**Background**

We supply motion units to builders of routers, engravers and gantries, who bolt them into their own machines. They ask for a ready-made belt-driven linear axis with its stepper motor, to be used level or upright.

**Goals**

- Stroke 1300 mm. Overall length at most 400 mm more than the stroke.
- 500 mm/s at 300 rpm, so 100 mm per motor turn, reached at 1 m/s².
- Payload 15 kg level and 10 kg upright, on a flat tool plate.
- At rest: 400 N pressing on the carriage of a level axis, and 200 N hanging on an upright one under power.
- Repeatability within 0.1 mm each way.
- An upright axis holds its 10 kg when the current fails. From standstill it sinks no more than 20 mm.
- Running into an end at full speed harms nothing but a cheap, replaceable part.
- The belt can be retensioned with the axis in its machine.

**Constraints**

- 600 a year.
- Body 60 mm wide. The whole axis, with motor and mountings, fits within 260 mm across and 100 mm deep, and weighs at most 15 kg.
- Motor face to NEMA 34: 86 mm square, holes on a 69.6 mm square, 73 mm pilot, 14 mm keyed shaft.
- Cabinets provide 48 V for the motor and 24 V for controls.
- Customers' frames have flat faces with M8 threads, at places along the axis that each customer chooses.
- Indoor workshops with dust and fine chips.
- Works cost at most €650, motor included.
- The maker is an aluminium machining and assembly shop. It can't machine guideways longer than a metre, and has €15,000 for tooling.

The designer's answer:

**What the upright axis asks**

The upright lift sets the drive. The carriage will weigh about 1.07 kg, so 11.07 kg hangs on the belt, or 108.6 N. Accelerating 12 kg (with the turning parts) at 1 m/s² adds 12 N, and I allow 15 N of drag: 136 N in all. Level with 15 kg, the same sum gives only 32 N.

100 mm a turn means a pulley of 20 teeth at 5 mm pitch, with a pitch radius of 15.92 mm. The lift then takes 2.2 N m. An 80 mm long stepper should give 3.3 N m at 300 rpm, or 207 N, which is a margin of 1.5. No reducer is needed, and the cost aim is glad of that. Standing still, the motor's 4.5 N m holds 283 N.

I could let the motor ride on the carriage and climb a fixed belt. That adds about 2.3 kg to the lift and a moving cable. With the motor fixed at one end, nothing electrical moves.

**Where the length goes**

The stroke is 1300 mm. I add 19 mm of overrun at each end, a 126 mm carriage, two 6 mm caps and two 12 mm buffers: a 1500 mm rail. The limit sensors trip 1 mm outside the stroke, 18 mm before the buffers. Lowering 10 kg, the motor brakes with 207 - 109 + 15 = 113 N on 12 kg. From 500 mm/s that takes 13 mm, plus 1 mm of delay. So a working limit stops the carriage short of the buffer.

**Steel tracks in an aluminium rail**

The shop can't machine a long guideway, and a profiled ball rail would want a machined seat along its whole length. So the rail is a 6063-T6 extrusion, 58 mm wide, with a groove in each flank of its head. An 8 mm hardened, chromed shaft lies in each groove, and the lips are rolled over it. The shaft's centre sits 1.5 mm inside the flank, so the aluminium wraps more than half of it and 2.5 mm stands out to run on.

Six bought track rollers, 24 mm across, run on the shafts, three a side at 40 mm pitch. Their gothic-arch grooves carry load both ways. Three sit on plain studs and set the line. Three sit on studs with 0.4 mm of throw, turned about 4 degrees past contact for 0.03 mm of preload.

The belt's front run lies in an open channel of the rail, and its return passes through the hollow. The section has about 1226 mm², or 5.0 kg. I make its second moment of area about 280,000 mm⁴. With the pairs of feet 1020 mm apart and 400 N between them, it sags 400 × 1020³ / (48 × 70,000 × 280,000) = 0.45 mm, at 10 MPa.

**One housing for both ends**

Tensioning at the idler would need a sliding axle and a second housing design. I tension at the carriage instead, so both ends take the same milled 6061-T6 housing. Each pulley shaft runs in two sealed 6002 bearings, one in each cheek. This keeps the belt's pull off the motor, which drives through a jaw coupling. At 600 axes a year, casting dies would eat the tooling money, and the bores would still need machining. I spend it on two extrusion dies (rail and carriage) and the rolls for the lips.

**Tension from the carriage**

The belt is polyurethane with steel cords, 25 mm wide and rated at 1900 N. I set 300 N in each strand. The motor's largest pull is 283 N, so the slack side never goes empty, and the tight side stays below 583 N.

Each belt end lies between a toothed jaw and a clamp block in a notch of the carriage. An M5 screw draws the block inward, and a key reaches it through the end cap. Each block can go 5 mm in from where the unstretched belt puts it. The notches leave a lip only 1.1 mm thick beside the face strips. I accept that, because solid metal begins 3.5 mm down.

**Holding 10 kg with the power off**

A stepper without current barely resists, so an upright axis needs a brake. A motor with a rear brake would be longer. I put a bought permanent-magnet brake on the plain motor's shaft, between coupling and motor flange. It is 24.5 mm long, closes without current and is rated at 3 N m: 188 N against 108.6 N.

It is held in the motor plate and reaches into the coupling housing, where it ends 0.5 mm short of the coupling. Three holes in the housing's back reach the clamp screws, the brake's set screw and its 0.2 mm gap. The price is in service: the carriage must be lowered onto its buffer before the motor comes off. Where the machine's face runs on behind the motor, it leaves only 16 mm for a key, so the axis must first be taken off the machine.

**The hard end of the travel**

If a limit fails, 17 kg at 500 mm/s brings 2.1 J. A power cut while 10 kg is being lowered can bring 3.6 J, with 109 N of weight still pushing. I design the end cap for 1.5 kN. A polyurethane buffer 8 mm long would pass on about 1.6 kN of that blow. At 12 mm I estimate 200 N/mm: it gives 6.6 mm and passes on about 1.3 kN. The cap has to bridge the belt clamp's notch, so it is 6 mm of milled 6061-T6.

**Dust, leads and fixings**

Bearings and rollers are sealed, and an oiled felt in each corner of the carriage wipes the shafts. Bellows would cost length.

Three slot sensors sit on one flank. Two of their leads run in a rail slot; all three meet in a splitter, and one cable goes on to a five-pole plug. Motor and brake have their own keyed plugs.

Four feet of 30 × 12 mm flat bar cross behind the rail and hold to nuts in the slot in its back. In the flanks the sensor brackets would block them. Here customers can slide them to suit their M8 threads, and tighten them from behind before the axis is mounted. Each foot takes two M8 studs, 110 mm apart across the rail, so that their nuts go on past the sensors.

**Putting it together**

The shafts are rolled into the rail and the slot nuts slid in. The carriage runs on complete with its rollers, and the eccentrics are set from behind with a straight key. Then come housings, pulleys and bearings, jaws, belt and clamps. Wipers, caps and covers close the ends. Coupling, brake and motor follow, then feet and sensors.

**Against the brief**

- Stroke: met, 1300 mm, with 1338 mm between buffers.
- Length: met. The axis is 1650 mm long, 350 mm over the stroke.
- Speed, acceleration and payload: the drive meets them by calculation, 207 N against 136 N upright. The motor's torque at 300 rpm, and the guide with the payload's centre out in front, are to be tested.
- 400 N level: rail met, at 10 MPa against a yield of 170. Central load puts 67 N on each roller, to be confirmed against the supplier's rating. I haven't rated overhung tools; the moment they may put on the rollers must be worked out before release.
- 200 N upright under power: met, 283 N against 210 N with the carriage, if the driver keeps full current on at rest. The brake alone would not hold this load. So 20 kg would drop in a power cut, or once the stop button is pressed. The brief asks the brake for 10 kg only, so a label on the rail and the manual must demand a separate catch on the machine for anything heavier. Both are still to be written.
- Repeatability: to be tested. A full step is 0.5 mm, so the driver must microstep.
- Holding without current: met by calculation, margin 1.7. I estimate 12 mm of sinking from standstill, to be tested. Even 40 ms before the brake bites gives 7 mm of fall and 10 mm of stopping, 17 against 20; the supplier must confirm its closing time. If current fails while lowering at full speed, I expect about 79 mm. Near the bottom it can then strike the buffer with up to 12 × 0.77² / 2 = 3.6 J, and buffer and cap are sized for that blow.
- End impact: cap met by calculation for a failed limit and for that power cut, about 1.3 kN against 1.5 kN. Over the 49 mm notch, 1.3 kN bends the 12.8 × 6 mm beside the key hole at 207 MPa, and 6061-T6 yields at 240. The buffer is to be tested, and inspected after each hit; if it passes on more than 1.5 kN, the cap must be thicker. The payload's jolt on the rollers is still to be calculated.
- Retensioning: met, but a tool plate needs key holes over one block's locking screws.
- Body: met, 60 mm. Envelope: met, 240 mm across and 88 mm deep. The motor and the plugs beside it stand up to 10 mm behind the rail. Customers' faces are flat, so the feet are 12 mm thick, which leaves 2 mm of air. The motor also stands 6 mm in front of the tool face, which limits tool plates that are both wider and longer than the carriage.
- Mass: 13.4 kg allowed for, under 15 kg; to be weighed.
- NEMA 34 face: met, 86 mm square with holes on 69.6 mm, a 73 mm pilot and 14 mm keyed bores. Supplies: met, with the motor's driver on 48 V, and brake and sensors on 24 V.
- M8 frames: met along the rail, except for its last 30 mm at the motor end, where the leads of motor and brake pass. Whether buyers need that stretch is still to be asked; if they do, the leads must take another way.
- Dust: to be tested. The belt's channel is open to chips. If they reach the pulleys, the housings need brushes at the belt's windows.
- Tooling and works cost: not costed; both need quotes before the dies are ordered. The plain motor, the missing reducer, the shared housing and the bought pulleys and rollers serve them.

design.py (build123d, millimetres) builds the pieces and their assembly, and ends with product, the parts list, where each made piece names the folder of its shop programs. Its other words: bodies: what moves as one, the first standing still; joins: how the copies of a body hold; joints: a tree, each at 0 in the pose drawn; stops: copies that meet at the end of a range; couples: gears, screws, belts and cables; cables: drawn only; order: each copy with the way it comes from, and how far; show: about six seconds of the product at work; stands: false if it is held, hung or bolted down; mounted: what a wall, door or bench holds; hosted: borne by the machine named in part_of; part_of: the larger machine; in_place: wound, tied or threaded where it sits; carries: the load of its use; yearly: how many are made in a year; spec: the ratings, loads, sizes and flows of such a product; drives: what moves each axis; tools: tool points with their payload. Part 1 of 2:

FILE: design.py
"""Belt-driven linear axis: 60 mm body, 100 mm a turn, 1300 mm stroke, NEMA 34 stepper.

It stands upright with the motor at the top right. Both pulley axes lie at y = 0, and the carriage faces -y.
"""
from math import asin, cos, degrees, pi, radians, sin, sqrt, tan

from build123d import *


RIGHT, LEFT, BACK, FRONT, UP, DOWN = (1, 0, 0), (-1, 0, 0), (0, 1, 0), (0, -1, 0), (0, 0, 1), (0, 0, -1)
SIDES = (1, -1)
RISING, SINKING = (Align.CENTER, Align.CENTER, Align.MIN), (Align.CENTER, Align.CENTER, Align.MAX)

# ISO metric coarse threads and their fasteners
PITCH = {3: 0.5, 4: 0.7, 5: 0.8, 6: 1, 8: 1.25}
CLEARANCE = {3: 3.4, 4: 4.5, 5: 5.5, 6: 6.6, 8: 9}
CAP_HEAD = {3: (5.5, 2.5), 4: (7, 3), 5: (8.5, 4), 6: (10, 5)}  # head, key
BUTTON_HEAD = {3: (5.7, 1.65, 2), 5: (9.5, 2.75, 3)}  # head, height, key
SUNK_HEAD_D = 6.72
TAP_RUN = 2  # pitches of core hole under a blind thread
REAM_RUN = 0.5  # drilled beyond a blind reamed hole
LEAD_IN = 0.4

# Belt and pulleys, HTD 5M
TEETH, BELT_PITCH = 20, 5
BELT_W, BELT_WEB, CORD_OFFSET = 25, 1.5, 0.57
TOOTH_R, TOOTH_H = 1.45, 2.05
PITCH_R = TEETH * BELT_PITCH / (2 * pi)
PULLEY_R = round(PITCH_R - CORD_OFFSET, 2)
BELT_BACK = -PULLEY_R - BELT_WEB
PULLEY_FACE, PULLEY_W, PULLEY_HUB_D = 27, 32, 24  # the stock pulley for a 25 mm belt
GROOVE_R, GROOVE_DEPTH, TIP_R = 1.6, 2.2, 0.3
FLANGE_D, FLANGE_T, FLANGE_FLARE = 36, 1.5, 0.5

# Pulley shafts in 6002-2RS C3 bearings, with DIN 6885 keys; each bearing lies between a shoulder and a DIN 472 circlip
SHAFT_D, BEARING_D, BEARING_W, INNER_RING_D = 15, 32, 9, 20.4
BEARING_X = 18  # inner face
CLIP_X = BEARING_X + BEARING_W
BORE_GROOVE_D, BORE_GROOVE_W, BORE_CLIP_D, BORE_CLIP_T = 33.7, 1.3, 28, 1.2
RELIEF_D, RELIEF_W = 14.6, 1.1  # for the grinding wheel
SHAFT_END, DRIVE_SHAFT_END, PULLEY_BORE = 27.5, 43, 17
JOURNAL_GRIP, HUB_PLAY = 0.012, 0.02  # m5 under the bearings, g7 under pulley and coupling
COLLAR_D, SET_SCREW_L = 19, 4  # the set screw keeps the pulley on the collar and takes up the key's play
KEY_W, KEY_L, KEY_SEAT, KEYWAY = 5, 16, 3, 2.3
COUPLING_KEY_X, COUPLING_KEY_L = 36.5, 10

# Rail
RAIL_L, RAIL_W, RAIL_FRONT, RAIL_BACK = 1500, 58, -15.5, 33  # the length is a whole number of belt pitches
HEAD_W, SHOULDER_Y = 48, 1
CHANNEL_Y, CHANNEL_FLOOR_W, CHANNEL_W = -10.5, 29.6, 35.4
ROD_D, ROD_X, ROD_Y = 8, 22.5, -8
ROD_GROOVE_W, BEAD_R = ROD_D + 0.2, 0.6  # as extruded; the beads are rolled over the shafts
ROD_L = RAIL_L - 1  # the end housings stop the shafts both ways
SLOT_LIP, SLOT_DEPTH = 1.8, 6.8
NUT_SLOT_Y, NUT_SLOT = 22, (6.2, 11)  # mouth and width of a slot 6 for M5 slot nuts
LEAD_SLOT_Y, LEAD_SLOT = 9, (4.4, 7.6)  # takes the sensor leads, or DIN 562 M4 nuts
HOLLOW = [(6, -7.5), (6, 3.5), (19.5, 3.5), (19.5, 30), (15.5, 30), (15.5, 19.5)]  # right half
PORTS = [(s * 11, y) for s in SIDES for y in (-2, 24)]  # screw ports
PORT_THREAD = 14
DOWELS = [(s * 18.5, -0.2) for s in SIDES]
DOWEL_D, DOWEL_L, DOWEL_DEPTH, DOWEL_GRIP = 4, 10, 6, 0.02  # pressed home in the rail
DOWEL_PLAY, DOWEL_SLOT_L = 0.02, 5  # the housing takes one dowel in a hole and the other in a slot
DIE_R, HOLLOW_R = 0.4, 1.5

# End housings; both ends share them, so the motor fits at any corner
HOUSING_W, HOUSING_FRONT, HOUSING_L, HOUSING_CHAMFER, AXLE_Z = 60, -29, 69, 16, 35
FLUTE_X, FLUTE_W, FLUTE_DEPTH = 15, 11, 1
POCKET_W, POCKET_FRONT, POCKET_BACK, POCKET_R, FLOOR_T = 34, -22.5, 29.5, 7.5, 10
WINDOW_Y, WINDOW_L, WINDOW_W = 15, 32, 7  # the belt's ways through the floor
MOUNT_SQUARE, MOUNT_THREAD = 40, 9
COVER_T, COVER_BEND_R, COVER_SKIRT = 3, 3, 19.5
COVER_SCREWS = [(s * 23.5, y) for s in SIDES for y in (-2, 27)]
BUFFER_D, BUFFER_H, BUFFER_Y = 10, 12, -24
BUFFER_STUD_L, BUFFER_THREAD = 6, 7.5  # M4
SMALL_THREAD = 7  # depth of M3 threads

# Motor mount
BELL_L, BELL_H, BELL_W, BELL_CORNER = 48, 66, 58, 9
BELL_BAND_W, BELL_BAND_DEPTH, BELL_FLANGE_T, BELL_R = 22, 1, 6, 2
BELL_BORE, BELL_FLOOR, BELL_THROAT, SPIGOT_L, SPIGOT_PLAY = 44, 2, 26, 1.5, 0.04
REGISTER_DEPTH = 10  # takes the plate's spigot and the brake's armature
ACCESS_D = 10  # for the coupling's clamp screws, and for the brake's set screw and a feeler in its gap
BELL_CLIP_AT = (0, BELL_W / 2 - BELL_BAND_DEPTH, 20)  # M5 for the clips of motor plug and brake plug
PLATE_T, PLATE_R = 14, 4
PLATE_SPIGOT_D, PLATE_SEAT, PILOT_DEPTH, COUNTERBORE_D = 47.5, 4.5, 2, 9
COUPLING_D, COUPLING_L, COUPLING_X, HUB_L, SPIDER_T, SPIDER_BORE = 30, 32, 33, 9.5, 10, 11
HUB_SCREW_R, HUB_SCREW_SEAT, HUB_WELL_D = 11, 4, 7.5
HUB_JAWS, HUB_JAW_ANGLE = 2, 48
PLATE_X = HOUSING_W / 2 + BELL_L
MOTOR_X = PLATE_X + PLATE_T

# Stepper, with the NEMA 34 flange
MOTOR_W, MOTOR_L, MOTOR_SQUARE, MOTOR_FLANGE = 86, 80, 69.6, 10
PILOT_D, PILOT_H, MOTOR_SHAFT_D, MOTOR_SHAFT_L, MOTOR_KEY_Z, MOTOR_KEY_L = 73, 1.6, 14, 37, -23, 25
MOTOR_FLUTE_R, MOTOR_FLUTE_SQUARE, MOTOR_EYE_D = 12.5, 77, 22
STACK_FROM, STACK_TO, YOKE_D, ROTOR_D, AIR_GAP, POLES, POLE_W = 19, 60, 74, 46, 0.2, 8, 8
MOTOR_BEARINGS = (4, 66)
LEAD_Z, MOTOR_LEAD_D, BOOT_D, BOOT_R, BOOT_FROM = 70, 6, 11, 18, 33  # the boot turns the lead along the motor

# Power-off brake on the motor's shaft, inside the motor plate
BRAKE_D, BRAKE_BORE, BRAKE_BODY_L, BRAKE_GAP = 45, 25, 17, 0.2
BRAKE_COIL_DS, BRAKE_POLE_H = (31, 41), 0.5  # the potted coil lies between two pole rings
BRAKE_FLANGE_D, BRAKE_FLANGE_T, BRAKE_PCD = 60, 3, 52  # a square flange with turned corners
ARMATURE_T, BRAKE_DISC_D, BRAKE_DISC_T, BRAKE_HUB_D, BRAKE_HUB_L, BRAKE_SET_SCREW_L = 2.8, 36, 4.5, 22, 16, 8
BRAKE_LEAD_D, BRAKE_LEAD_R = 2.7, 9
LEAD_HOLE_D, LEAD_HOLE_AT = 11, (10.5, 34)  # passes the brake's plug through the plate, behind the coupling housing
BRAKE_SEAT_DEPTH = PILOT_DEPTH + BRAKE_FLANGE_T
BRAKE_X = MOTOR_X - PILOT_DEPTH  # its back
BRAKE_L = BRAKE_BODY_L + BRAKE_GAP + ARMATURE_T + BRAKE_DISC_T
BRAKE_SET_SCREW_Z = BRAKE_L - BRAKE_DISC_T / 2
ACCESS_HOLES = [(across, x - HOUSING_W / 2) for across, x in (
    (-HUB_SCREW_R, COUPLING_X + HUB_L / 2), (HUB_SCREW_R, COUPLING_X + COUPLING_L - HUB_L / 2), (0, BRAKE_X - BRAKE_L + BRAKE_DISC_T))]

# Carriage
CARRIAGE_W, CARRIAGE_L, CARRIAGE_FACE, CARRIAGE_BACK, SKIRT_T = 106, 126, -37, -1.5, 2.7
STRIP_W, STRIP_T = 27, 4
STRIP_SEAT = CARRIAGE_FACE + STRIP_T
WEB_W = CARRIAGE_W - 2 * STRIP_W
WEB_FRONT, WEB_BACK = -36.5, -23
ROLLER_D, ROLLER_W, ROLLER_BORE, ROLLER_RING_D, ROLLER_SEAL_D = 24, 11, 8, 13.4, 18  # LFR50/8-8 for an 8 mm shaft
ROLLER_REACH, ARCH_R, CONTACT_ANGLE = 15, 4.8, 30  # axis to shaft centre; the gothic arch bears on both flanks
ROLLER_PRELOAD = 0.03  # the eccentrics are turned so far past contact
ROLLER_X = ROD_X + ROLLER_REACH
ROLLER_ZS = (-40, 0, 40)
SHIM_D, SHIM_T = 13, 1
ROLLER_SEAT = ROD_Y - ROLLER_W / 2 - SHIM_T
NUT_WELL_D, NUT_SEAT = 16, -26.5  # takes a 10 mm socket
STUD_D, STUD_PLAY, STUD_HEAD_D, STUD_HEAD_T, THROW = 7, 0.03, 11.5, 2, 0.4
STUD_JOURNAL, STUD_BODY, STUD_L, STUD_RELIEF = 10.8, 22, 33.7, (4.6, 2)  # from under the head
STUD_SOCKET, STUD_PILOT = (4.05, 4), (4.1, 5)  # size and depth, for a 4 mm key from behind
PAYLOAD_X, PAYLOAD_ZS, PAYLOAD_THREAD = 45, (-52, -20, 20, 52), 10
STRIP_SCREW_X, STRIP_SCREW_ZS = 33, (-20, 20)
CAP_T, CAP_GAP, CAP_R, CAP_WELL = 6, 0.8, 3.5, (6.5, 3.5)
CAP_FRONT = CARRIAGE_FACE + 1  # a tool plate lies on the face strips alone
CAP_SCREWS = [(s * ROLLER_X, -26.5) for s in SIDES]
KEY_HOLE_D = 5.5  # lets a 4 mm key through to the tension screw
WIPER_T, WIPER_X, WIPER_Y = 4, (HEAD_W / 2 + 0.5, 35), (-21, -3)
WIPER_POCKET, WIPER_PRESS, WIPER_R = 3.4, 1, 2.5  # 15 % squeeze in the pocket, 11 % on the shaft

# Belt clamps; each slides in its notch to tension the belt, and its two screws lock it.
# They stand where the unstretched belt puts them: each goes 3 mm out and 5 mm in.
# Of those 10 mm, 2 stretch the belt to 300 N, 2.5 cover its length tolerance, and 5.5 are left for retensioning.
NOTCH_W, NOTCH_R, LEDGE_Y = 49, 3.5, -26
TAKE_UP = 5
CLAMP_L, CLAMP_Z, CLAMP_PLAY, CLAMP_SCREW_X, CLAMP_WELL = 16, 52, 0.3, 19, (7.5, 4)
CLAMP_W = NOTCH_W - 2 * CLAMP_PLAY
NOTCH_L = (CARRIAGE_L + CLAMP_L) / 2 - CLAMP_Z + TAKE_UP
GRIP_TEETH, SQUEEZE, JAW_GROOVE_R, WAIST_R = 6, 0.15, 1.5, 5.5
GRIP_L = GRIP_TEETH * BELT_PITCH
GRIP_Z = (CLAMP_L - GRIP_L) / 2
GROOVE_ZS = [CLAMP_L / 2 - (k + 0.5) * BELT_PITCH for k in range(GRIP_TEETH)]
TONGUE_FRONT, TONGUE_BACK = WEB_BACK + CLAMP_PLAY, BELT_BACK + SQUEEZE
JAW = [(14.2, -11.1), (17.1, -16.1), (CLAMP_W / 2, -16.1), (CLAMP_W / 2, WEB_BACK), (15, WEB_BACK),
       (15, -18.5), (12.7, -18.5), (12.7, -PULLEY_R)]  # right half
TENSION_Y, TENSION_WELL, TENSION_THREAD = -30.5, 6, 17

# Feet, cut from flat bar; they cross behind the rail and keep the motor and plugs clear of the machine's flat face
FOOT_L, FOOT_W, FOOT_T, FOOT_CORNER_R = 136, 30, 12, 4
FOOT_SCREW_Z, FOOT_SCREW_SEAT, FOOT_STUD_X = 8, 4, 55  # the studs' nuts pass outside the sensors
FOOT_STUD_L, HOST_THREAD = 35, 10  # the studs stand in the machine that carries the axis

# Home and limit sensors on the left flank, with their flag and plug
SENSOR_W, SENSOR_H, SENSOR_T, SENSOR_GAP, SENSOR_TAB_T, SENSOR_LEAD_D = 13.4, 12, 6, 5, 2.5, 2.7
SENSOR_HOLES = [(LEAD_SLOT_Y + s * 4, -6.5) for s in SIDES]
BRACKET_T, BRACKET_Y, BRACKET_Z, BRACKET_SCREW_ZS = 4, (1.5, 31), (-24, 4), (-17, -3)
FLAG_T, FLAG_L, FLAG_FRONT, FLAG_REACH, FLAG_Z, FLAG_R = 2, 24, -27, 13, -10, 2
FLAG_HOLES = [(-18.5, s * 6) for s in SIDES]
SOCKET_W, SOCKET_H, SOCKET_L, SOCKET_WALL = 8, 5, 4, 0.8
CONNECTOR_L, CONNECTOR_GRIP = 8, 0.04
SENSOR_PLUG_D, SPLITTER_L, TRUNK_D = 10, 24, 4.5

# Motor plug and P-clips
MOTOR_PLUG_D = 13
MOTOR_PLUG_GRIP, SENSOR_PLUG_GRIP = 14, 12  # from the lead's entry to the clip's middle
CLIP_T, CLIP_W, CLIP_REACH = 1, 10, 8  # the reach is from the screw to what the clip holds

# Heights
STROKE, LIMIT_MARGIN = 1300, 1  # the limits trip just outside the stroke
RAIL_BOTTOM = HOUSING_L + COVER_T
RAIL_TOP = RAIL_BOTTOM + RAIL_L
RAIL_MIDDLE = RAIL_BOTTOM + RAIL_L / 2
IDLER_Z, DRIVE_Z = RAIL_BOTTOM - AXLE_Z, RAIL_TOP + AXLE_Z
CARRIAGE_Z = IDLER_Z + 258.5 * BELT_PITCH
TRAVEL = RAIL_L - CARRIAGE_L - 2 * (CAP_T + BUFFER_H)  # from buffer to buffer
FOOT_ZS = [z + s * 32 for z in (RAIL_BOTTOM + 220, RAIL_TOP - 260) for s in (-1, 1)]  # two pairs
LIMIT_ZS = [RAIL_MIDDLE + FLAG_Z + s * ((STROKE + FLAG_L) / 2 + LIMIT_MARGIN) for s in (-1, 1)]
SENSOR_ZS = (LIMIT_ZS[0], LIMIT_ZS[1] - 65, LIMIT_ZS[1])  # lower limit, home, upper limit
SLOT_COVER_L, SLOT_COVER_Z = 1160, SENSOR_ZS[0] + 50
SPLITTER_Z = SENSOR_ZS[2] + 52


def seat(point, normal):
    """The place of a hole or fastener on a face."""
    return Plane(point, z_dir=normal).location


def on(normal, *points):
    return Locations(*[seat(point, normal) for point in points])


def bore(d, depth):
    Cylinder(d / 2, depth, align=SINKING, mode=Mode.SUBTRACT)


def fitted_bore(d, depth):
    bore(d, depth)
    Cone(d / 2, d / 2 + LEAD_IN, LEAD_IN, align=SINKING, mode=Mode.SUBTRACT)


def drilled(d, depth):
    bore(d, depth)
    with Locations((0, 0, -depth)):
        Cone(0, d / 2, d / 2 / tan(radians(59)), align=SINKING, mode=Mode.SUBTRACT)


def dowel_hole(d):
    fitted_bore(d, DOWEL_DEPTH)
    drilled(DOWEL_D - 0.2, DOWEL_DEPTH + REAM_RUN)


def blind_thread(d, depth):
    bore(d, depth)
    bore(d - PITCH[d], depth + TAP_RUN * PITCH[d])


def both_halves(right):
    return right + [(-x, y) for x, y in reversed(right)]


def outline(points, radius=0):
    with BuildSketch() as sketch:
        clockwise = sum((b[0] - a[0]) * (b[1] + a[1]) for a, b in zip(points, points[1:] + points[:1])) > 0
        Polygon(*(points[::-1] if clockwise else points), align=None)
        if radius:
            fillet(sketch.vertices(), radius)
    return sketch.sketch


def span(x0, x1, y0, y1, radius=0):
    return outline([(x0, y0), (x1, y0), (x1, y1), (x0, y1)], radius)


def turned(*points):
    """Revolves (diameter, z) points about Z."""
    revolve(Plane.XZ * outline([(d / 2, z) for d, z in points]), Axis.Z)


def rail_section(rolled=True):
    def t_slot(middle, mouth, width):
        """(place along the face, depth) round one slot."""
        side = [(mouth / 2, 0), (mouth / 2, SLOT_LIP), (width / 2, SLOT_LIP), (width / 2, SLOT_DEPTH)]
        return [(middle - a, depth) for a, depth in both_halves(side)]

    flank = [(RAIL_W / 2 - depth, y) for y, depth in t_slot(LEAD_SLOT_Y, *LEAD_SLOT) + t_slot(NUT_SLOT_Y, *NUT_SLOT)]
    back = [(-x, RAIL_BACK - depth) for x, depth in t_slot(0, *NUT_SLOT)[:4]]
    half = [(CHANNEL_FLOOR_W / 2, CHANNEL_Y), (CHANNEL_W / 2, RAIL_FRONT), (HEAD_W / 2, RAIL_FRONT), (HEAD_W / 2, SHOULDER_Y),
            (RAIL_W / 2, SHOULDER_Y), *flank, (RAIL_W / 2, RAIL_BACK), *back]
    with BuildSketch() as section:
        add(outline(both_halves(half), DIE_R))
        add(outline(both_halves(HOLLOW), HOLLOW_R), mode=Mode.SUBTRACT)
        if rolled:
            with Locations(*[(s * ROD_X, ROD_Y) for s in SIDES]):
                Circle(ROD_D / 2, mode=Mode.SUBTRACT)
        else:
            with Locations(*[(s * HEAD_W / 2, ROD_Y + k * (ROD_GROOVE_W / 2 + BEAD_R)) for s in SIDES for k in SIDES]):
                Circle(BEAD_R)
            with Locations(*[(s * (ROD_X + ROD_D / 2), ROD_Y) for s in SIDES]):
                SlotOverall(2 * ROD_D, ROD_GROOVE_W, mode=Mode.SUBTRACT)
        with Locations(*PORTS):
            Circle((5 - PITCH[5]) / 2, mode=Mode.SUBTRACT)
    return section.sketch


def make_rail(rolled=True):
    with BuildPart() as rail:
        extrude(rail_section(rolled), RAIL_L)
        for z, normal in ((0, DOWN), (RAIL_L, UP)):
            with on(normal, *[(x, y, z) for x, y in PORTS]):
                bore(5, PORT_THREAD)
            with on(normal, *[(x, y, z) for x, y in DOWELS]):
                dowel_hole(DOWEL_D - DOWEL_GRIP)
    return rail.part


def make_guide_shaft():
    with BuildPart() as shaft:
        Cylinder(ROD_D / 2, ROD_L)
        chamfer(shaft.edges().filter_by(GeomType.CIRCLE), LEAD_IN)
    return shaft.part


def make_foot():
    """z = 0 is the face on the rail's back; the other face lies on the machine."""
    with BuildPart() as foot:
        with BuildSketch():
            RectangleRounded(FOOT_L, FOOT_W, FOOT_CORNER_R)
        extrude(amount=FOOT_T)
        with Locations(*[(0, s * FOOT_SCREW_Z, FOOT_T) for s in SIDES]):
            CounterBoreHole(CLEARANCE[5] / 2, COUNTERBORE_D / 2, FOOT_T - FOOT_SCREW_SEAT)
        with Locations(*[(s * FOOT_STUD_X, 0, FOOT_T) for s in SIDES]):
            Hole(CLEARANCE[8] / 2)
    return foot.part


def make_end_housing():
    """z = 0 is the face on the rail."""
    with BuildPart() as housing:
        with BuildSketch(Plane.YZ) as side:
            add(outline([(HOUSING_FRONT, 0), (RAIL_BACK, 0), (RAIL_BACK, HOUSING_L), (HOUSING_FRONT + HOUSING_CHAMFER, HOUSING_L),
                         (HOUSING_FRONT, HOUSING_L - HOUSING_CHAMFER)]))
            fillet(side.vertices().group_by(Axis.Y)[-1].sort_by(Axis.X)[0], COVER_BEND_R)
        extrude(amount=HOUSING_W / 2, both=True)
        with Locations(*[(s * FLUTE_X, HOUSING_FRONT, 0) for s in SIDES]):
            Box(FLUTE_W, 2 * FLUTE_DEPTH, HOUSING_L, align=RISING, mode=Mode.SUBTRACT)
        with BuildSketch(Plane.XY.offset(FLOOR_T)):
            add(span(-POCKET_W / 2, POCKET_W / 2, POCKET_FRONT, POCKET_BACK, POCKET_R))
        extrude(amount=HOUSING_L, mode=Mode.SUBTRACT)
        with BuildSketch():
            with Locations(*[(0, s * WINDOW_Y) for s in SIDES]):
                SlotOverall(WINDOW_L, WINDOW_W)
        extrude(amount=FLOOR_T, mode=Mode.SUBTRACT)
        for s in SIDES:
            with on((s, 0, 0), (s * HOUSING_W / 2, 0, AXLE_Z)):
                fitted_bore(BEARING_D, HOUSING_W / 2)  # H7
                with GridLocations(MOUNT_SQUARE, MOUNT_SQUARE, 2, 2):
                    blind_thread(5, MOUNT_THREAD)
            with on((s, 0, 0), (s * (CLIP_X + BORE_GROOVE_W), 0, AXLE_Z)):
                bore(BORE_GROOVE_D, BORE_GROOVE_W)
        with on(DOWN, *[(x, y, 0) for x, y in PORTS]):
            bore(CLEARANCE[5], FLOOR_T)
        with on(DOWN, (*DOWELS[0], 0)):
            dowel_hole(DOWEL_D + DOWEL_PLAY)
        for wider, depth, taper in ((0, DOWEL_DEPTH, 0), (2 * LEAD_IN, LEAD_IN, 45)):
            with BuildSketch(), Locations(DOWELS[1]):
                SlotOverall(DOWEL_SLOT_L + wider, DOWEL_D + DOWEL_PLAY + wider)
            extrude(amount=depth, taper=taper, mode=Mode.SUBTRACT)
        with on(DOWN, (0, BUFFER_Y, 0)):
            blind_thread(4, BUFFER_THREAD)
        with on(UP, *[(x, y, HOUSING_L) for x, y in COVER_SCREWS]):
            blind_thread(3, SMALL_THREAD)
    return housing.part


def make_end_cover():
    """z = 0 is its underside; the skirt lies on the housing's chamfer."""
    knee, drop = HOUSING_FRONT + HOUSING_CHAMFER, COVER_SKIRT / sqrt(2)
    with BuildPart() as cover:
        with BuildSketch(Plane.YZ) as side:
            lift = COVER_T / sqrt(2)
            inner, outer = (knee, 0), (knee - COVER_T * tan(pi / 8), COVER_T)
            add(outline([(RAIL_BACK, 0), (RAIL_BACK, COVER_T), outer, (knee - drop - lift, lift - drop), (knee - drop, -drop), inner]))
            for corner, radius in ((inner, COVER_BEND_R), (outer, COVER_BEND_R + COVER_T)):
                fillet(side.vertices().sort_by_distance((*corner, 0))[0], radius)
        extrude(amount=HOUSING_W / 2, both=True)
        with on(UP, *[(x, y, COVER_T) for x, y in COVER_SCREWS]):
            CounterSinkHole(CLEARANCE[3] / 2, SUNK_HEAD_D / 2, counter_sink_angle=90)
    return cover.part


def make_ring(inside, outside, width):
    with BuildPart() as ring:
        Cylinder(outside / 2, width, align=RISING)
        Hole(inside / 2)
    return ring.part


def key_seat(shaft_d, z, length=KEY_L):
    """A key's outline on the floor of its seat, on the +X side of a shaft along Z."""
    with BuildSketch(Plane.YZ.offset(shaft_d / 2 - KEY_SEAT)) as sketch:
        with Locations((0, z)):
            SlotOverall(length, KEY_W, rotation=90)
    return sketch.sketch


def shaft_half(shoulder_d, driven=False):
    """(diameter, z) from the bearing's shoulder out to the end."""
    steps = [(shoulder_d, BEARING_X), (SHAFT_D + JOURNAL_GRIP, SHAFT_END)] + driven * [(MOTOR_SHAFT_D - HUB_PLAY, DRIVE_SHAFT_END)]
    return [point for (d, z), (following, _) in zip(steps, steps[1:] + [(0, 0)])
            for point in ((d, z - LEAD_IN), (d - LEAD_IN, z), (following, z))]


def pulley_shaft(driven):
    pulley_seat = PULLEY_BORE - HUB_PLAY
    with BuildPart() as shaft:
        turned(*[(d, -z) for d, z in reversed(shaft_half(pulley_seat))], (pulley_seat, PULLEY_W / 2), (COLLAR_D, PULLEY_W / 2),
               *shaft_half(COLLAR_D, driven))
        for s in SIDES:
            groove = span(RELIEF_D / 2, SHAFT_D, s * BEARING_X, s * (BEARING_X + RELIEF_W))
            revolve(Plane.XZ * groove, Axis.Z, mode=Mode.SUBTRACT)
        extrude(key_seat(PULLEY_BORE, 0), KEY_W, mode=Mode.SUBTRACT)
        if driven:
            extrude(key_seat(MOTOR_SHAFT_D, COUPLING_KEY_X, COUPLING_KEY_L), KEY_W, mode=Mode.SUBTRACT)
    return shaft.part


def make_drive_shaft():
    return pulley_shaft(driven=True)


def make_idler_shaft():
    return pulley_shaft(driven=False)


def bell_outline():
    """X runs along the rail."""
    x, y, band = BELL_H / 2, BELL_W / 2, BELL_BAND_W / 2
    quarter = [(band, y - BELL_BAND_DEPTH), (band + 3, y), (x - BELL_CORNER, y), (x, y - BELL_CORNER)]
    with BuildSketch() as sketch:
        add(outline(both_halves(quarter + [(a, -b) for a, b in reversed(quarter)])))
        fillet(sketch.vertices().filter_by(lambda v: abs(v.X) > band + 1), BELL_R)
        fillet(sketch.vertices().filter_by(lambda v: abs(v.X) < band + 1), 10)
    return sketch.sketch


def make_coupling_housing():
    """z = 0 is the face on the end housing."""
    with BuildPart() as bell:
        extrude(bell_outline(), BELL_L - BELL_FLANGE_T)
        with BuildSketch(Plane.XY.offset(BELL_L)):
            RectangleRounded(BELL_H, BELL_W, BELL_R)
        extrude(amount=-BELL_FLANGE_T)
        Cylinder((BEARING_D - SPIGOT_PLAY) / 2, SPIGOT_L, align=SINKING)
        chamfer(bell.edges().sort_by(Axis.Z)[0], LEAD_IN)
        with Locations((0, 0, BELL_L)):
            fitted_bore(PLATE_SPIGOT_D, REGISTER_DEPTH)
            bore(BELL_BORE, BELL_L - BELL_FLOOR)
            Hole(BELL_THROAT / 2)
            with GridLocations(MOUNT_SQUARE, MOUNT_SQUARE, 2, 2):
                Hole(CLEARANCE[5] / 2)
        with on(BACK, *[(x, BELL_W / 2, z) for x, z in ACCESS_HOLES]):
            bore(ACCESS_D, BELL_W / 2)
        with on(BACK, BELL_CLIP_AT):
            bore(5, BELL_W / 2)
    return bell.part


def make_motor_plate():
    """z = 0 is the face on the coupling housing; the other face takes a NEMA 34 flange, with the brake under its pilot."""
    with BuildPart() as plate:
        with BuildSketch():
            RectangleRounded(MOTOR_W, MOTOR_W, PLATE_R)
        extrude(amount=PLATE_T)
        Cylinder((PLATE_SPIGOT_D - SPIGOT_PLAY) / 2, SPIGOT_L, align=SINKING)
        chamfer(plate.edges().sort_by(Axis.Z)[0], LEAD_IN)
        with Locations((0, 0, PLATE_T)):
            fitted_bore(PILOT_D + SPIGOT_PLAY, BRAKE_SEAT_DEPTH)
            with Locations(LEAD_HOLE_AT):
                Hole(LEAD_HOLE_D / 2)
            with GridLocations(MOUNT_SQUARE, MOUNT_SQUARE, 2, 2):
                CounterBoreHole(CLEARANCE[5] / 2, COUNTERBORE_D / 2, PLATE_T - PLATE_SEAT)
            with GridLocations(MOTOR_SQUARE, MOTOR_SQUARE, 2, 2):
                Hole(6 / 2)
        with Locations((0, 0, PLATE_T - BRAKE_SEAT_DEPTH)):
            fitted_bore(BRAKE_D + SPIGOT_PLAY, PLATE_T)
            with PolarLocations(BRAKE_PCD / 2, 4):
                Hole(3 / 2)
    return plate.part


def carriage_section():
    x, web = CARRIAGE_W / 2, WEB_W / 2 - DIE_R
    return outline(both_halves([(web, WEB_FRONT), (web, STRIP_SEAT), (x, STRIP_SEAT), (x, CARRIAGE_BACK), (x - SKIRT_T, CARRIAGE_BACK),
                                (x - SKIRT_T, ROLLER_SEAT), (web, ROLLER_SEAT), (web, WEB_BACK)]), DIE_R)


def make_carriage():
    end, floor = CARRIAGE_L / 2, CARRIAGE_L / 2 - NOTCH_L
    with BuildPart() as carriage:
        extrude(carriage_section(), end, both=True)
        for s in SIDES:
            with BuildSketch(Plane.XZ.offset(-LEDGE_Y)):
                add(span(-NOTCH_W / 2, NOTCH_W / 2, s * floor, s * (end + NOTCH_L), NOTCH_R))
            extrude(amount=LEDGE_Y - WEB_FRONT, mode=Mode.SUBTRACT)
            with BuildSketch(Plane.XZ.offset(-WEB_BACK)):
                add(span(-BELT_W / 2 - CLAMP_PLAY, BELT_W / 2 + CLAMP_PLAY, s * floor, s * (end + NOTCH_L), NOTCH_R))
                with Locations(*[(k * CLAMP_SCREW_X, s * (end - NOTCH_L / 2)) for k in SIDES]):
                    SlotCenterToCenter(NOTCH_L - CLAMP_L, CLEARANCE[4], rotation=90)
            extrude(amount=WEB_BACK - LEDGE_Y, mode=Mode.SUBTRACT)
            with on((0, 0, s), (0, TENSION_Y, s * floor)):
                blind_thread(5, TENSION_THREAD)
            with on((0, 0, s), *[(x, y, s * end) for x, y in CAP_SCREWS]):
                blind_thread(3, SMALL_THREAD)
            with on(FRONT, *[(s * ROLLER_X, STRIP_SEAT, z) for z in ROLLER_ZS]):
                bore(NUT_WELL_D, NUT_SEAT - STRIP_SEAT)
                bore(STUD_D, ROLLER_SEAT - STRIP_SEAT)  # H7
            with on(FRONT, *[(s * PAYLOAD_X, STRIP_SEAT, z) for z in PAYLOAD_ZS]):
                blind_thread(5, PAYLOAD_THREAD)
            with on(FRONT, *[(s * STRIP_SCREW_X, STRIP_SEAT, z) for z in STRIP_SCREW_ZS]):
                blind_thread(3, SMALL_THREAD)
        with on(LEFT, *[(-CARRIAGE_W / 2, y, FLAG_Z + z) for y, z in FLAG_HOLES]):
            blind_thread(3, SMALL_THREAD)
    return carriage.part


def make_face_strip():
    with BuildPart() as strip:
        extrude(span(WEB_W / 2, CARRIAGE_W / 2, CARRIAGE_FACE, STRIP_SEAT), CARRIAGE_L / 2, both=True)
        with on(FRONT, *[(ROLLER_X, CARRIAGE_FACE, z) for z in ROLLER_ZS]):
            Hole(NUT_WELL_D / 2)
        with on(FRONT, *[(PAYLOAD_X, CARRIAGE_FACE, z) for z in PAYLOAD_ZS]):
            Hole(CLEARANCE[5] / 2)
        with on(FRONT, *[(STRIP_SCREW_X, CARRIAGE_FACE, z) for z in STRIP_SCREW_ZS]):
            CounterSinkHole(CLEARANCE[3] / 2, SUNK_HEAD_D / 2, counter_sink_angle=90)
    return strip.part


def roller_stud(throw):
    """z = 0 is under the head; head and journal stand off the axis by throw, along X."""
    body, (relief_d, relief_w), (key, key_depth) = STUD_D - STUD_PLAY, STUD_RELIEF, STUD_SOCKET
    with BuildPart() as stud:
        turned((0, STUD_JOURNAL), (body, STUD_JOURNAL), (body, STUD_BODY - LEAD_IN), (body - LEAD_IN, STUD_BODY), (relief_d, STUD_BODY),
               (relief_d, STUD_BODY + relief_w), (6, STUD_BODY + relief_w), (6, STUD_L - 0.6), (4.8, STUD_L), (0, STUD_L))
        with Locations((throw, 0, 0)):
            Cylinder((ROLLER_BORE - STUD_PLAY) / 2, STUD_JOURNAL, align=RISING)
            Cylinder(STUD_HEAD_D / 2, STUD_HEAD_T, align=SINKING)
        with on(DOWN, (throw, 0, -STUD_HEAD_T)):
            drilled(*STUD_PILOT)
        extrude(Pos(throw, 0) * hexagon(key, -STUD_HEAD_T), key_depth, mode=Mode.SUBTRACT)
    return stud.part


def make_plain_stud():
    return roller_stud(0)


def make_eccentric_stud():
    return roller_stud(THROW)


def cap_outline():
    x, mouth, roof = CARRIAGE_W / 2, ROD_X + ROD_D / 2 + CAP_GAP, BELT_BACK - CAP_GAP
    with BuildSketch() as sketch:
        add(outline(both_halves([(x, CAP_FRONT), (x, CARRIAGE_BACK), (mouth, CARRIAGE_BACK), (mouth, roof)])))
        fillet(sketch.vertices().group_by(Axis.Y)[1], CAP_R)
        fillet(sketch.vertices().filter_by(lambda v: abs(v.X) > mouth + 1), 1)
    return sketch.sketch


def wiper_pocket(s):
    return span(s * ROD_X, s * WIPER_X[1], *WIPER_Y, WIPER_R)


def make_end_cap():
    """z = 0 is the face on the carriage. It bridges the clamp's notch, and takes the buffer's blow."""
    with BuildPart() as cap:
        extrude(cap_outline(), CAP_T)
        for s in SIDES:
            extrude(wiper_pocket(s), WIPER_POCKET, mode=Mode.SUBTRACT)
        with Locations(*[(x, y, CAP_T) for x, y in CAP_SCREWS]):
            CounterBoreHole(CLEARANCE[3] / 2, CAP_WELL[0] / 2, CAP_WELL[1])
        with Locations((0, TENSION_Y, CAP_T)):
            Hole(KEY_HOLE_D / 2)
    return cap.part


def make_wiper():
    """Oiled felt at its free size; the end cap squeezes it against the carriage and the shaft."""
    with BuildPart() as wiper:
        with BuildSketch() as felt:
            add(span(*WIPER_X, *WIPER_Y))
            fillet(felt.vertices().group_by(Axis.X)[-1], WIPER_R)
            with Locations((ROD_X - WIPER_PRESS, ROD_Y)):
                Circle(ROD_D / 2, mode=Mode.SUBTRACT)
        extrude(amount=WIPER_T / 2, both=True)
    return wiper.part


def tongue_outline():
    """Its waist clears the notch's round corners when the clamp is drawn right in."""
    with BuildSketch() as tongue:
        with Locations((0, GRIP_Z)):
            RectangleRounded(BELT_W, GRIP_L, NOTCH_R)
        with Locations(*[(s * (BELT_W / 2 + CLAMP_PLAY - NOTCH_R + WAIST_R), -CLAMP_L / 2) for s in SIDES]):
            Circle(WAIST_R, mode=Mode.SUBTRACT)
    return tongue.sketch


def make_clamp_block():
    """+z points to the carriage's end; the tongue reaches in under the web."""
    with BuildPart() as block:
        extrude(Plane.XZ.offset(-TONGUE_BACK) * tongue_outline(), TONGUE_BACK - LEDGE_Y)
        extrude(Plane.XY.offset(-CLAMP_L / 2) * span(-BELT_W, BELT_W, LEDGE_Y, TONGUE_FRONT), -GRIP_L, mode=Mode.SUBTRACT)
        with BuildSketch(Plane.XZ.offset(-LEDGE_Y)):
            RectangleRounded(CLAMP_W, CLAMP_L, NOTCH_R)
        extrude(amount=LEDGE_Y - WEB_FRONT)
        with on(FRONT, *[(s * CLAMP_SCREW_X, WEB_FRONT, 0) for s in SIDES]):
            CounterBoreHole(CLEARANCE[4] / 2, CLAMP_WELL[0] / 2, CLAMP_WELL[1])
        with on(UP, (0, TENSION_Y, CLAMP_L / 2)):
            CounterBoreHole(CLEARANCE[5] / 2, COUNTERBORE_D / 2, TENSION_WELL)
    return block.part


def make_belt_jaw():
    half, root_y = JAW[-1][0], GROOVE_DEPTH - JAW_GROOVE_R - PULLEY_R
    with BuildPart() as jaw:
        extrude(Plane.XY.offset(GRIP_Z) * outline(both_halves(JAW)), GRIP_L / 2, both=True)
        with BuildPart(mode=Mode.SUBTRACT):
            with BuildSketch(Plane.XZ.offset(-root_y)), Locations(*[(0, z) for z in GROOVE_ZS]):
                SlotCenterToCenter(2 * half, 2 * JAW_GROOVE_R)
            extrude(amount=root_y - WEB_BACK)
            for root in [(0, root_y, z) for z in GROOVE_ZS]:
                with BuildSketch(Plane(root, RIGHT, FRONT)):
                    SlotCenterToCenter(2 * half, 2 * JAW_GROOVE_R)
                    split(bisect_by=Plane.XZ)
                revolve(axis=Axis(root, RIGHT), revolution_arc=180)
        with on(FRONT, *[(s * CLAMP_SCREW_X, WEB_BACK, 0) for s in SIDES]):
            Hole(4 / 2)
    return jaw.part


def bent_angle(a, b, t):
    """The section of a strip bent square, with its outer corner at the origin and legs a along X and b along Y."""
    with BuildSketch() as section:
        add(outline([(0, 0), (a, 0), (a, t), (t, t), (t, b), (0, b)]))
        for corner, radius in ((t, t), (0, 2 * t)):
            fillet(section.vertices().sort_by_distance((corner, corner, 0))[0], radius)
    return section.sketch


def make_flag():
    """The blade runs along X, and the leg on the carriage along Y."""
    top = LEAD_SLOT_Y + FLAG_T / 2
    with BuildPart() as flag:
        extrude(bent_angle(FLAG_REACH + FLAG_T, top - FLAG_FRONT, FLAG_T), FLAG_L / 2, both=True)
        for along, across in ((Axis.X, Axis.Y), (Axis.Y, Axis.X)):
            fillet(flag.edges().filter_by(across).group_by(along)[-1], FLAG_R)
        with on(LEFT, *[(0, top - y, z) for y, z in FLAG_HOLES]):
            bore(CLEARANCE[3], FLAG_T)
    return flag.part


def make_sensor_bracket():
    """X runs to the rail's back, Y up from the sensor's beam."""
    with BuildPart() as bracket:
        extrude(span(*BRACKET_Y, *BRACKET_Z, 2), BRACKET_T)
        with Locations(*SENSOR_HOLES):
            Hole(3 / 2)
        with Locations(*[(NUT_SLOT_Y, z) for z in BRACKET_SCREW_ZS]):
            Hole(CLEARANCE[5] / 2)
    return bracket.part


# Bought parts

def make_belt():
    """z = 0 is the idler's axis."""
    # 3180 mm cut from the roll, with one end in each clamp; drawn as a closed loop through both
    run = DRIVE_Z - IDLER_Z
    steps = range(round(run / BELT_PITCH))
    stations = [(k * BELT_PITCH, 0) for k in steps] + [(run, 360 * k / TEETH) for k in range(TEETH // 2)]
    stations += [(run - z, angle + 180) for z, angle in stations]

    def at(station, r, along):
        return Vector(0, station[0]) + Vector(r, along).rotate(Axis.Z, station[1])

    shoulder, edges = PULLEY_R - TOOTH_H + TOOTH_R, []
    for here, following in zip(stations, stations[1:] + stations[:1]):
        edges += [Edge.make_line(at(here, PULLEY_R, -TOOTH_R), at(here, shoulder, -TOOTH_R)),
                  Edge.make_three_point_arc(at(here, shoulder, -TOOTH_R), at(here, PULLEY_R - TOOTH_H, 0), at(here, shoulder, TOOTH_R)),
                  Edge.make_line(at(here, shoulder, TOOTH_R), at(here, PULLEY_R, TOOTH_R))]
        land = at(here, PULLEY_R, TOOTH_R), at(following, PULLEY_R, -TOOTH_R)
        crest = at((here[0], here[1] + 180 / TEETH), PULLEY_R, 0)
        edges.append(Edge.make_line(*land) if here[0] != following[0] else Edge.make_three_point_arc(land[0], crest, land[1]))
    with BuildSketch() as back, Locations((0, run / 2)):
        SlotCenterToCenter(run, -2 * BELT_BACK, rotation=90)
    with BuildPart() as belt:
        extrude(Plane.YZ * Face(back.wire(), [Wire(edges)]), BELT_W, RIGHT, clean=False)
    return belt.part


def make_pulley():
    # Its two staked flanges are drawn as one with it
    face, rim = PULLEY_FACE / 2, PULLEY_FACE / 2 + FLANGE_T
    with BuildPart() as pulley:
        with BuildSketch() as teeth:
            Circle(PULLEY_R)
            with PolarLocations(PULLEY_R, TEETH):
                SlotOverall(2 * GROOVE_DEPTH, 2 * GROOVE_R, mode=Mode.SUBTRACT)
            fillet([v for v in teeth.vertices() if Vector(v).length > PULLEY_R - 0.01], TIP_R)
        extrude(amount=face, both=True)
        Cylinder(PULLEY_HUB_D / 2, PULLEY_W)
        for s in SIDES:
            turned((0, s * face), (2 * PITCH_R, s * face), (FLANGE_D, s * (face + FLANGE_FLARE)), (FLANGE_D, s * rim), (0, s * rim))
            with on((0, 0, s), (0, 0, s * PULLEY_W / 2)):
                fitted_bore(PULLEY_BORE, PULLEY_W / 2)  # H7
        extrude(span(0, PULLEY_BORE / 2 + KEYWAY, -KEY_W / 2, KEY_W / 2), PULLEY_W, both=True, mode=Mode.SUBTRACT)
        with on(LEFT, (-PULLEY_R, 0, 0)):
            bore(4, PULLEY_R)
    return pulley.part


def make_bearing_outer():
    # The outer ring with its two seals; balls and cage are drawn as one with it
    seal, rim = INNER_RING_D + 0.1, BEARING_D - 4.4
    with BuildPart() as ring:
        turned((seal, 0.3), (rim, 0.3), (rim, 0), (BEARING_D, 0), (BEARING_D, BEARING_W), (rim, BEARING_W),
               (rim, BEARING_W - 0.3), (seal, BEARING_W - 0.3))
    return ring.part


def make_circlip():
    gap = BORE_GROOVE_D * tan(radians(20))
    with BuildPart() as clip:
        with BuildSketch():
            Circle(BORE_GROOVE_D / 2)
            Circle(BORE_CLIP_D / 2, mode=Mode.SUBTRACT)
            add(outline([(0, 0), (BORE_GROOVE_D, -gap), (BORE_GROOVE_D, gap)]), mode=Mode.SUBTRACT)
            with PolarLocations(BORE_CLIP_D / 2 - 0.2, 2, -22, 88):
                Circle(1.9)
                Circle(0.9, mode=Mode.SUBTRACT)
        extrude(amount=BORE_CLIP_T)
    return clip.part


def make_key(length=KEY_L):
    with BuildPart() as key:
        extrude(key_seat(2 * KEY_SEAT, 0, length), KEY_W)
    return key.part


def make_roller():
    # The outer ring of an LFR50/8-8; balls and seals are drawn as one with it
    seal, rim, half = ROLLER_RING_D + 0.1, ROLLER_SEAL_D, ROLLER_W / 2
    shift, angle = ARCH_R - ROD_D / 2, radians(CONTACT_ANGLE)
    with BuildPart() as roller:
        turned((seal, 0.4 - half), (rim, 0.4 - half), (rim, -half), (ROLLER_D, -half), (ROLLER_D, half), (rim, half), (rim, half - 0.4), (seal, half - 0.4))
        with BuildSketch(Plane.XZ):
            for s, mode in zip(SIDES, (Mode.ADD, Mode.INTERSECT)):
                with Locations((ROLLER_REACH + shift * cos(angle), s * shift * sin(angle))):
                    Circle(ARCH_R, mode=mode)
        revolve(axis=Axis.Z, mode=Mode.SUBTRACT)
    return roller.part


def coupling_jaws(side):
    half = COUPLING_D * tan(radians(HUB_JAW_ANGLE / 2))
    with BuildSketch() as jaws:
        with PolarLocations(0, HUB_JAWS, side * 90 / HUB_JAWS):
            add(outline([(0, 0), (COUPLING_D, -half), (COUPLING_D, half)]))
        Circle(COUPLING_D / 2, mode=Mode.INTERSECT)
        Circle(SPIDER_BORE / 2 + 2, mode=Mode.SUBTRACT)
    return jaws.sketch


def make_coupling_hub():
    """A slit clamp hub; z = 0 is its back."""
    with BuildPart() as hub:
        Cylinder(COUPLING_D / 2, HUB_L, align=RISING)
        Hole(MOTOR_SHAFT_D / 2)
        extrude(span(0, MOTOR_SHAFT_D / 2 + KEYWAY, -KEY_W / 2, KEY_W / 2), HUB_L, mode=Mode.SUBTRACT)
        extrude(span(-COUPLING_D, 0, -0.75, 0.75), HUB_L, mode=Mode.SUBTRACT)
        extrude(Plane.XY.offset(HUB_L) * coupling_jaws(1), (COUPLING_L + SPIDER_T) / 2 - HUB_L)
        with on(BACK, (-HUB_SCREW_R, COUPLING_D / 2, HUB_L / 2)):
            bore(HUB_WELL_D, COUPLING_D / 2 - HUB_SCREW_SEAT)
            bore(CLEARANCE[4], COUPLING_D / 2)
            bore(4, COUPLING_D)
    return hub.part


def make_spider():
    with BuildPart() as spider:
        with BuildSketch():
            Circle(COUPLING_D / 2 - 0.2)
            Circle(SPIDER_BORE / 2, mode=Mode.SUBTRACT)
            for s in SIDES:
                add(coupling_jaws(s), mode=Mode.SUBTRACT)
        extrude(amount=SPIDER_T / 2, both=True)
    return spider.part


def make_brake_body():
    """Both of the brake's pieces have z = 0 at the back of its flange, and the poles toward +z."""
    # Poles, permanent magnet and release coil are drawn as one
    inner, outer = BRAKE_COIL_DS
    with BuildPart() as body:
        with BuildSketch():
            Rectangle(BRAKE_D, BRAKE_D, rotation=45)
            Circle(BRAKE_FLANGE_D / 2, mode=Mode.INTERSECT)
        extrude(amount=BRAKE_FLANGE_T)
        Cylinder(BRAKE_D / 2, BRAKE_BODY_L, align=RISING)
        Hole(BRAKE_BORE / 2)
        revolve(Plane.XZ * span(inner / 2, outer / 2, BRAKE_BODY_L - BRAKE_POLE_H, BRAKE_BODY_L), Axis.Z, mode=Mode.SUBTRACT)
        with on(DOWN, (0, 0, 0)), PolarLocations(BRAKE_PCD / 2, 4):
            CounterSinkHole(CLEARANCE[3] / 2, SUNK_HEAD_D / 2, counter_sink_angle=90)
    return body.part


def make_brake_armature():
    """It stands released. Without current the magnet draws it across the gap onto the poles."""
    # The armature, its riveted flat spring and the hub are drawn as one
    face, disc, nose = BRAKE_BODY_L + BRAKE_GAP, BRAKE_L - BRAKE_DISC_T, BRAKE_L - BRAKE_HUB_L
    with BuildPart() as armature:
        turned((0, nose), (BRAKE_HUB_D, nose), (BRAKE_HUB_D, disc), (BRAKE_BORE, disc), (BRAKE_BORE, face), (BRAKE_D, face),
               (BRAKE_D, disc), (BRAKE_DISC_D, disc), (BRAKE_DISC_D, BRAKE_L), (0, BRAKE_L))
        with on(DOWN, (0, 0, nose)):
            fitted_bore(MOTOR_SHAFT_D + HUB_PLAY, BRAKE_HUB_L)
        extrude(span(0, MOTOR_SHAFT_D / 2 + KEYWAY, -KEY_W / 2, KEY_W / 2), BRAKE_L, mode=Mode.SUBTRACT)
        with on(BACK, (0, BRAKE_DISC_D / 2, BRAKE_SET_SCREW_Z)):
            bore(3, BRAKE_DISC_D / 2)
    return armature.part


def motor_section(z):
    """All of the motor's pieces have z = 0 at its flange, and its body along +z."""
    with BuildSketch(Plane.XY.offset(z)) as section:
        Rectangle(MOTOR_W, MOTOR_W)
        with GridLocations(MOTOR_FLUTE_SQUARE, MOTOR_FLUTE_SQUARE, 2, 2):
            Circle(MOTOR_FLUTE_R, mode=Mode.SUBTRACT)
        fillet(section.vertices().filter_by(lambda v: max(abs(v.X), abs(v.Y)) > MOTOR_W / 2 - 0.01), 2)
    return section.sketch

def make_motor_front():
    with BuildPart() as cap:
        extrude(motor_section(0), STACK_FROM)
        chamfer(cap.edges().group_by(Axis.Z)[-1], LEAD_IN)
        with BuildSketch():
            RectangleRounded(MOTOR_W, MOTOR_W, PLATE_R)
        extrude(amount=MOTOR_FLANGE)
        Cylinder(PILOT_D / 2, PILOT_H, align=SINKING)
        with GridLocations(MOTOR_SQUARE, MOTOR_SQUARE, 2, 2):
            Hole(CLEARANCE[6] / 2)
        Hole(MOTOR_EYE_D / 2)
        with Locations((0, 0, STACK_FROM)):
            bore(BEARING_D, STACK_FROM - MOTOR_BEARINGS[0])
            bore(YOKE_D, STACK_FROM - MOTOR_BEARINGS[0] - BEARING_W)
    return cap.part


def make_motor_rear():
    with BuildPart() as cap:
        extrude(motor_section(STACK_TO), MOTOR_L - STACK_TO)
        chamfer(cap.edges().group_by(Axis.Z)[0], LEAD_IN)
        chamfer(cap.edges().group_by(Axis.Z)[-1], 1)
        with on(DOWN, (0, 0, STACK_TO)):
            bore(MOTOR_EYE_D, MOTOR_L)
            bore(BEARING_D, MOTOR_BEARINGS[1] + BEARING_W - STACK_TO)
            bore(YOKE_D, MOTOR_BEARINGS[1] - STACK_TO)
        revolve(Plane.XZ * span(BEARING_D / 2 + 4, YOKE_D / 2, STACK_TO, MOTOR_L - 6), Axis.Z, mode=Mode.SUBTRACT)
        # The rubber boot that grips the lead is drawn as one with the cap
        for d, mode in ((BOOT_D, Mode.ADD), (MOTOR_LEAD_D + 0.4, Mode.SUBTRACT)):
            with BuildSketch(Plane.YZ.offset(BOOT_FROM)), Locations((0, LEAD_Z)):
                Circle(d / 2)
            revolve(axis=Axis((BOOT_FROM, 0, LEAD_Z - BOOT_R), BACK), revolution_arc=90, mode=mode)
    return cap.part


def make_motor_stator():
    with BuildPart() as stator:
        extrude(motor_section(STACK_FROM), STACK_TO - STACK_FROM)
        with BuildSketch(Plane.XY.offset(STACK_FROM)):
            Circle(YOKE_D / 2)
            Circle(ROTOR_D / 2 + 2.5, mode=Mode.SUBTRACT)
            with PolarLocations(YOKE_D / 2, POLES, 180 / POLES):
                Rectangle(YOKE_D - ROTOR_D, POLE_W, mode=Mode.SUBTRACT)
            with PolarLocations(ROTOR_D / 2, POLES):
                Rectangle(8, 3)
            Circle(ROTOR_D / 2 + AIR_GAP)
        extrude(amount=STACK_TO - STACK_FROM, mode=Mode.SUBTRACT)
    return stator.part


def make_motor_coil():
    stack = STACK_TO - STACK_FROM
    with BuildPart() as coil:
        with BuildSketch(Plane.YZ.offset(ROTOR_D / 2 + 3)), Locations((0, STACK_FROM + stack / 2)):
            RectangleRounded(POLE_W + 11, stack + 10, 6)
            Rectangle(POLE_W, stack, mode=Mode.SUBTRACT)
        extrude(amount=9)
    return coil.part


def make_motor_board():
    """Joins the coils to the four leads."""
    with BuildPart() as board:
        extrude(Plane.XY.offset(MOTOR_L - 7.6) * span(21, 33, -13, 13, 1), 1.6)
        extrude(Plane.XY.offset(LEAD_Z - 2.5) * span(23, 29, -8, 8), MOTOR_L - 5.1 - LEAD_Z)
    return board.part


def make_motor_rotor():
    """Two 50-tooth halves, half a tooth apart, with the magnet between them."""
    front, rear = MOTOR_BEARINGS
    half = (STACK_TO - STACK_FROM - 3) / 2
    with BuildPart() as rotor:
        turned((0, -MOTOR_SHAFT_L), (MOTOR_SHAFT_D - 1, -MOTOR_SHAFT_L), (MOTOR_SHAFT_D, 0.5 - MOTOR_SHAFT_L), (MOTOR_SHAFT_D, 0), (SHAFT_D, 0),
               (SHAFT_D, front + BEARING_W), (19, front + BEARING_W), (19, STACK_FROM), (40, STACK_FROM), (40, STACK_TO), (19, STACK_TO),
               (19, rear), (SHAFT_D, rear), (SHAFT_D, MOTOR_L - 3), (0, MOTOR_L - 3))
        for z, turn in ((STACK_FROM, 0), (STACK_TO - half, 3.6)):
            with BuildSketch(Plane.XY.offset(z)):
                Circle(ROTOR_D / 2)
                with PolarLocations(ROTOR_D / 2, 50, turn):
                    Rectangle(2.4, 1.6, mode=Mode.SUBTRACT)
            extrude(amount=half)
        extrude(key_seat(MOTOR_SHAFT_D, MOTOR_KEY_Z, MOTOR_KEY_L), KEY_W, mode=Mode.SUBTRACT)
    return rotor.part


def make_motor_plug():
    """M12, four pins, moulded onto the lead, which enters at z = 0."""
    with BuildPart() as plug:
        turned((0, 0), (9, 0), (MOTOR_PLUG_D, 8), (MOTOR_PLUG_D, 41), (15, 41), (15, 49), (12, 49), (12, 56), (9, 56), (9, 48), (0, 48))
        with Locations((0, 0, 48)):
            with PolarLocations(2.7, 4, 45):
                Cylinder(0.75, 6, align=RISING)
            with Locations((4.5, 0)):
                Cylinder(0.8, 8, align=RISING)  # key
    return plug.part


def make_dowel():
    with BuildPart() as dowel:
        Cylinder(DOWEL_D / 2, DOWEL_L, align=RISING)
        chamfer(dowel.edges().filter_by(GeomType.CIRCLE), LEAD_IN)
    return dowel.part


def make_buffer():
    with BuildPart() as buffer:
        Cylinder(BUFFER_D / 2, BUFFER_H, align=RISING)
        fillet(buffer.edges().sort_by(Axis.Z)[-1], 1.5)
        Cylinder(4 / 2, BUFFER_STUD_L, align=SINKING)
    return buffer.part


def make_slot_nut():
    """z = 0 bears under the slot's lips."""
    with BuildPart() as nut:
        Box(NUT_SLOT[1] - 0.6, NUT_SLOT[1] - 0.6, 3.6, align=SINKING)
        Cylinder(NUT_SLOT[0] / 2 - 0.1, 1.2, align=RISING)
        Hole(5 / 2)
    return nut.part


def connector_section(wall):
    """On the floor of a sensor's socket; two cut corners key it."""
    with BuildSketch(Plane.XZ.offset(-SENSOR_T / 2)) as section:
        add(span(wall - SOCKET_W / 2, SOCKET_W / 2 - wall, wall, SOCKET_H - wall))
        chamfer(section.vertices().group_by(Axis.Y)[-1], SOCKET_WALL)
    return section.sketch


def make_sensor():
    """It stands on z = 0, with the beam along X at the origin and the socket toward +Y."""
    with BuildPart() as sensor:
        Box(SENSOR_W, SENSOR_T, SENSOR_H, align=RISING)
        extrude(span(-SENSOR_W / 2, SENSOR_W / 2, -10, 0), SENSOR_TAB_T)
        with Locations((0, 0, SENSOR_H)):
            Box(SENSOR_GAP, SENSOR_T, 6.5, align=SINKING, mode=Mode.SUBTRACT)
        with Locations(*[(y - LEAD_SLOT_Y, z) for y, z in SENSOR_HOLES]):
            Hole(3.2 / 2)
        extrude(span(-SOCKET_W / 2, SOCKET_W / 2, 0, SENSOR_T / 2 + SOCKET_L), SOCKET_H)
        extrude(connector_section(SOCKET_WALL), SOCKET_L, BACK, mode=Mode.SUBTRACT)
    return sensor.part


def make_sensor_connector():
    with BuildPart() as connector:
        extrude(connector_section(SOCKET_WALL - CONNECTOR_GRIP / 2), CONNECTOR_L, BACK)
    return connector.part


def make_splitter():
    """Three leads enter below and one round cable leaves above; the splices are moulded in."""
    with BuildPart() as splitter:
        Cylinder(SENSOR_PLUG_D / 2, SPLITTER_L)
        chamfer(splitter.edges().filter_by(GeomType.CIRCLE), 1)
    return splitter.part


def m8_plug(poles):
    """Its gland, at z = 0, grips a round cable."""
    with BuildPart() as plug:
        turned((0, 0), (SENSOR_PLUG_D, 0), (SENSOR_PLUG_D, 26), (8, 26), (8, 34), (6.4, 34), (6.4, 27), (0, 27))
        with Locations((0, 0, 27)):
            with PolarLocations(1.8, poles, 180 / poles):
                Cylinder(0.5, 5, align=RISING)
            with Locations((3.2, 0)):
                Cylinder(0.6, 7, align=RISING)  # key
    return plug.part


def make_sensor_plug():
    return m8_plug(5)


def make_brake_plug():
    return m8_plug(3)


def make_plug_clip(d):
    """A P-clip; its two tabs lie one on the other on z = 0, with the screw at the origin."""
    with BuildPart() as clip:
        with BuildSketch(Plane.XZ):
            add(span(-CLIP_W / 2, CLIP_REACH + d / 2, 0, 2 * CLIP_T))
            with Locations((CLIP_REACH + d / 2, d / 2 + CLIP_T)):
                Circle(d / 2 + CLIP_T)
                Circle(d / 2 - 0.02, mode=Mode.SUBTRACT)
        extrude(amount=CLIP_W / 2, both=True)
        with on(DOWN, (0, 0, 0)):
            bore(CLEARANCE[5], 2 * CLIP_T)
    return clip.part


def make_slot_cover():
    mouth = LEAD_SLOT[0] / 2
    with BuildPart() as cover:
        extrude(outline(both_halves([(mouth, 0), (mouth, SLOT_LIP), (mouth + 0.4, SLOT_LIP), (mouth - 0.2, SLOT_LIP + 1.2),
                                     (mouth - 0.7, SLOT_LIP + 1.2), (mouth - 0.7, 0.8)])), SLOT_COVER_L)
    return cover.part


def shank(d, length):
    return [(0, -length), (0.76 * d, -length), (d, 0.12 * d - length)]


def hexagon(across_flats, z):
    with BuildSketch(Plane.XY.offset(z)) as sketch:
        RegularPolygon(across_flats / 2, 6, major_radius=False)
    return sketch.sketch


def make_cap_screw(d, length):
    head, key = CAP_HEAD[d]
    with BuildPart() as screw:
        turned(*shank(d, length), (d, 0), (head, 0), (head, 0.9 * d), (0.9 * head, d), (0, d))
        extrude(hexagon(key, d), -0.55 * d, mode=Mode.SUBTRACT)
    return screw.part


def make_button_screw(d, length):
    head, height, key = BUTTON_HEAD[d]
    with BuildPart() as screw:
        turned(*shank(d, length), (d, 0), (head, 0), (head, height), (0, height))
        fillet(screw.edges().filter_by(GeomType.CIRCLE).sort_by(Axis.Z)[-1], 0.85 * height)
        extrude(hexagon(key, height), -0.6 * height, mode=Mode.SUBTRACT)
    return screw.part


def make_sunk_screw(d, length):
    with BuildPart() as screw:
        turned(*shank(d, length), (d, (d - SUNK_HEAD_D) / 2), (SUNK_HEAD_D, 0), (0, 0))
        extrude(hexagon(2, 0), -1.3, mode=Mode.SUBTRACT)
    return screw.part


def make_set_screw(d, length):
    with BuildPart() as screw:
        turned(*shank(d, length), (d, 0), (0, 0))
        extrude(hexagon(d / 2, 0), -2.5, mode=Mode.SUBTRACT)
    return screw.part


def make_foot_stud():
    with BuildPart() as stud:
        Cylinder(8 / 2, FOOT_STUD_L, align=SINKING)
        chamfer(stud.edges().filter_by(GeomType.CIRCLE), PITCH[8] / 2)
    return stud.part


def make_nut(d, across_flats, height, insert=0):
    corners, bevel = across_flats / cos(pi / 6), 0.06 * across_flats
    with BuildPart() as nut:
        turned((d, 0), (across_flats - 0.1, 0), (corners + 0.1, bevel), (corners + 0.1, height - bevel), (across_flats - 0.1, height), (d, height))
        extrude(hexagon(across_flats, 0), height, mode=Mode.INTERSECT)
        if insert:
            turned((d, height), (0.94 * across_flats, height), (0.8 * across_flats, height + insert), (d, height + insert))
    return nut.part
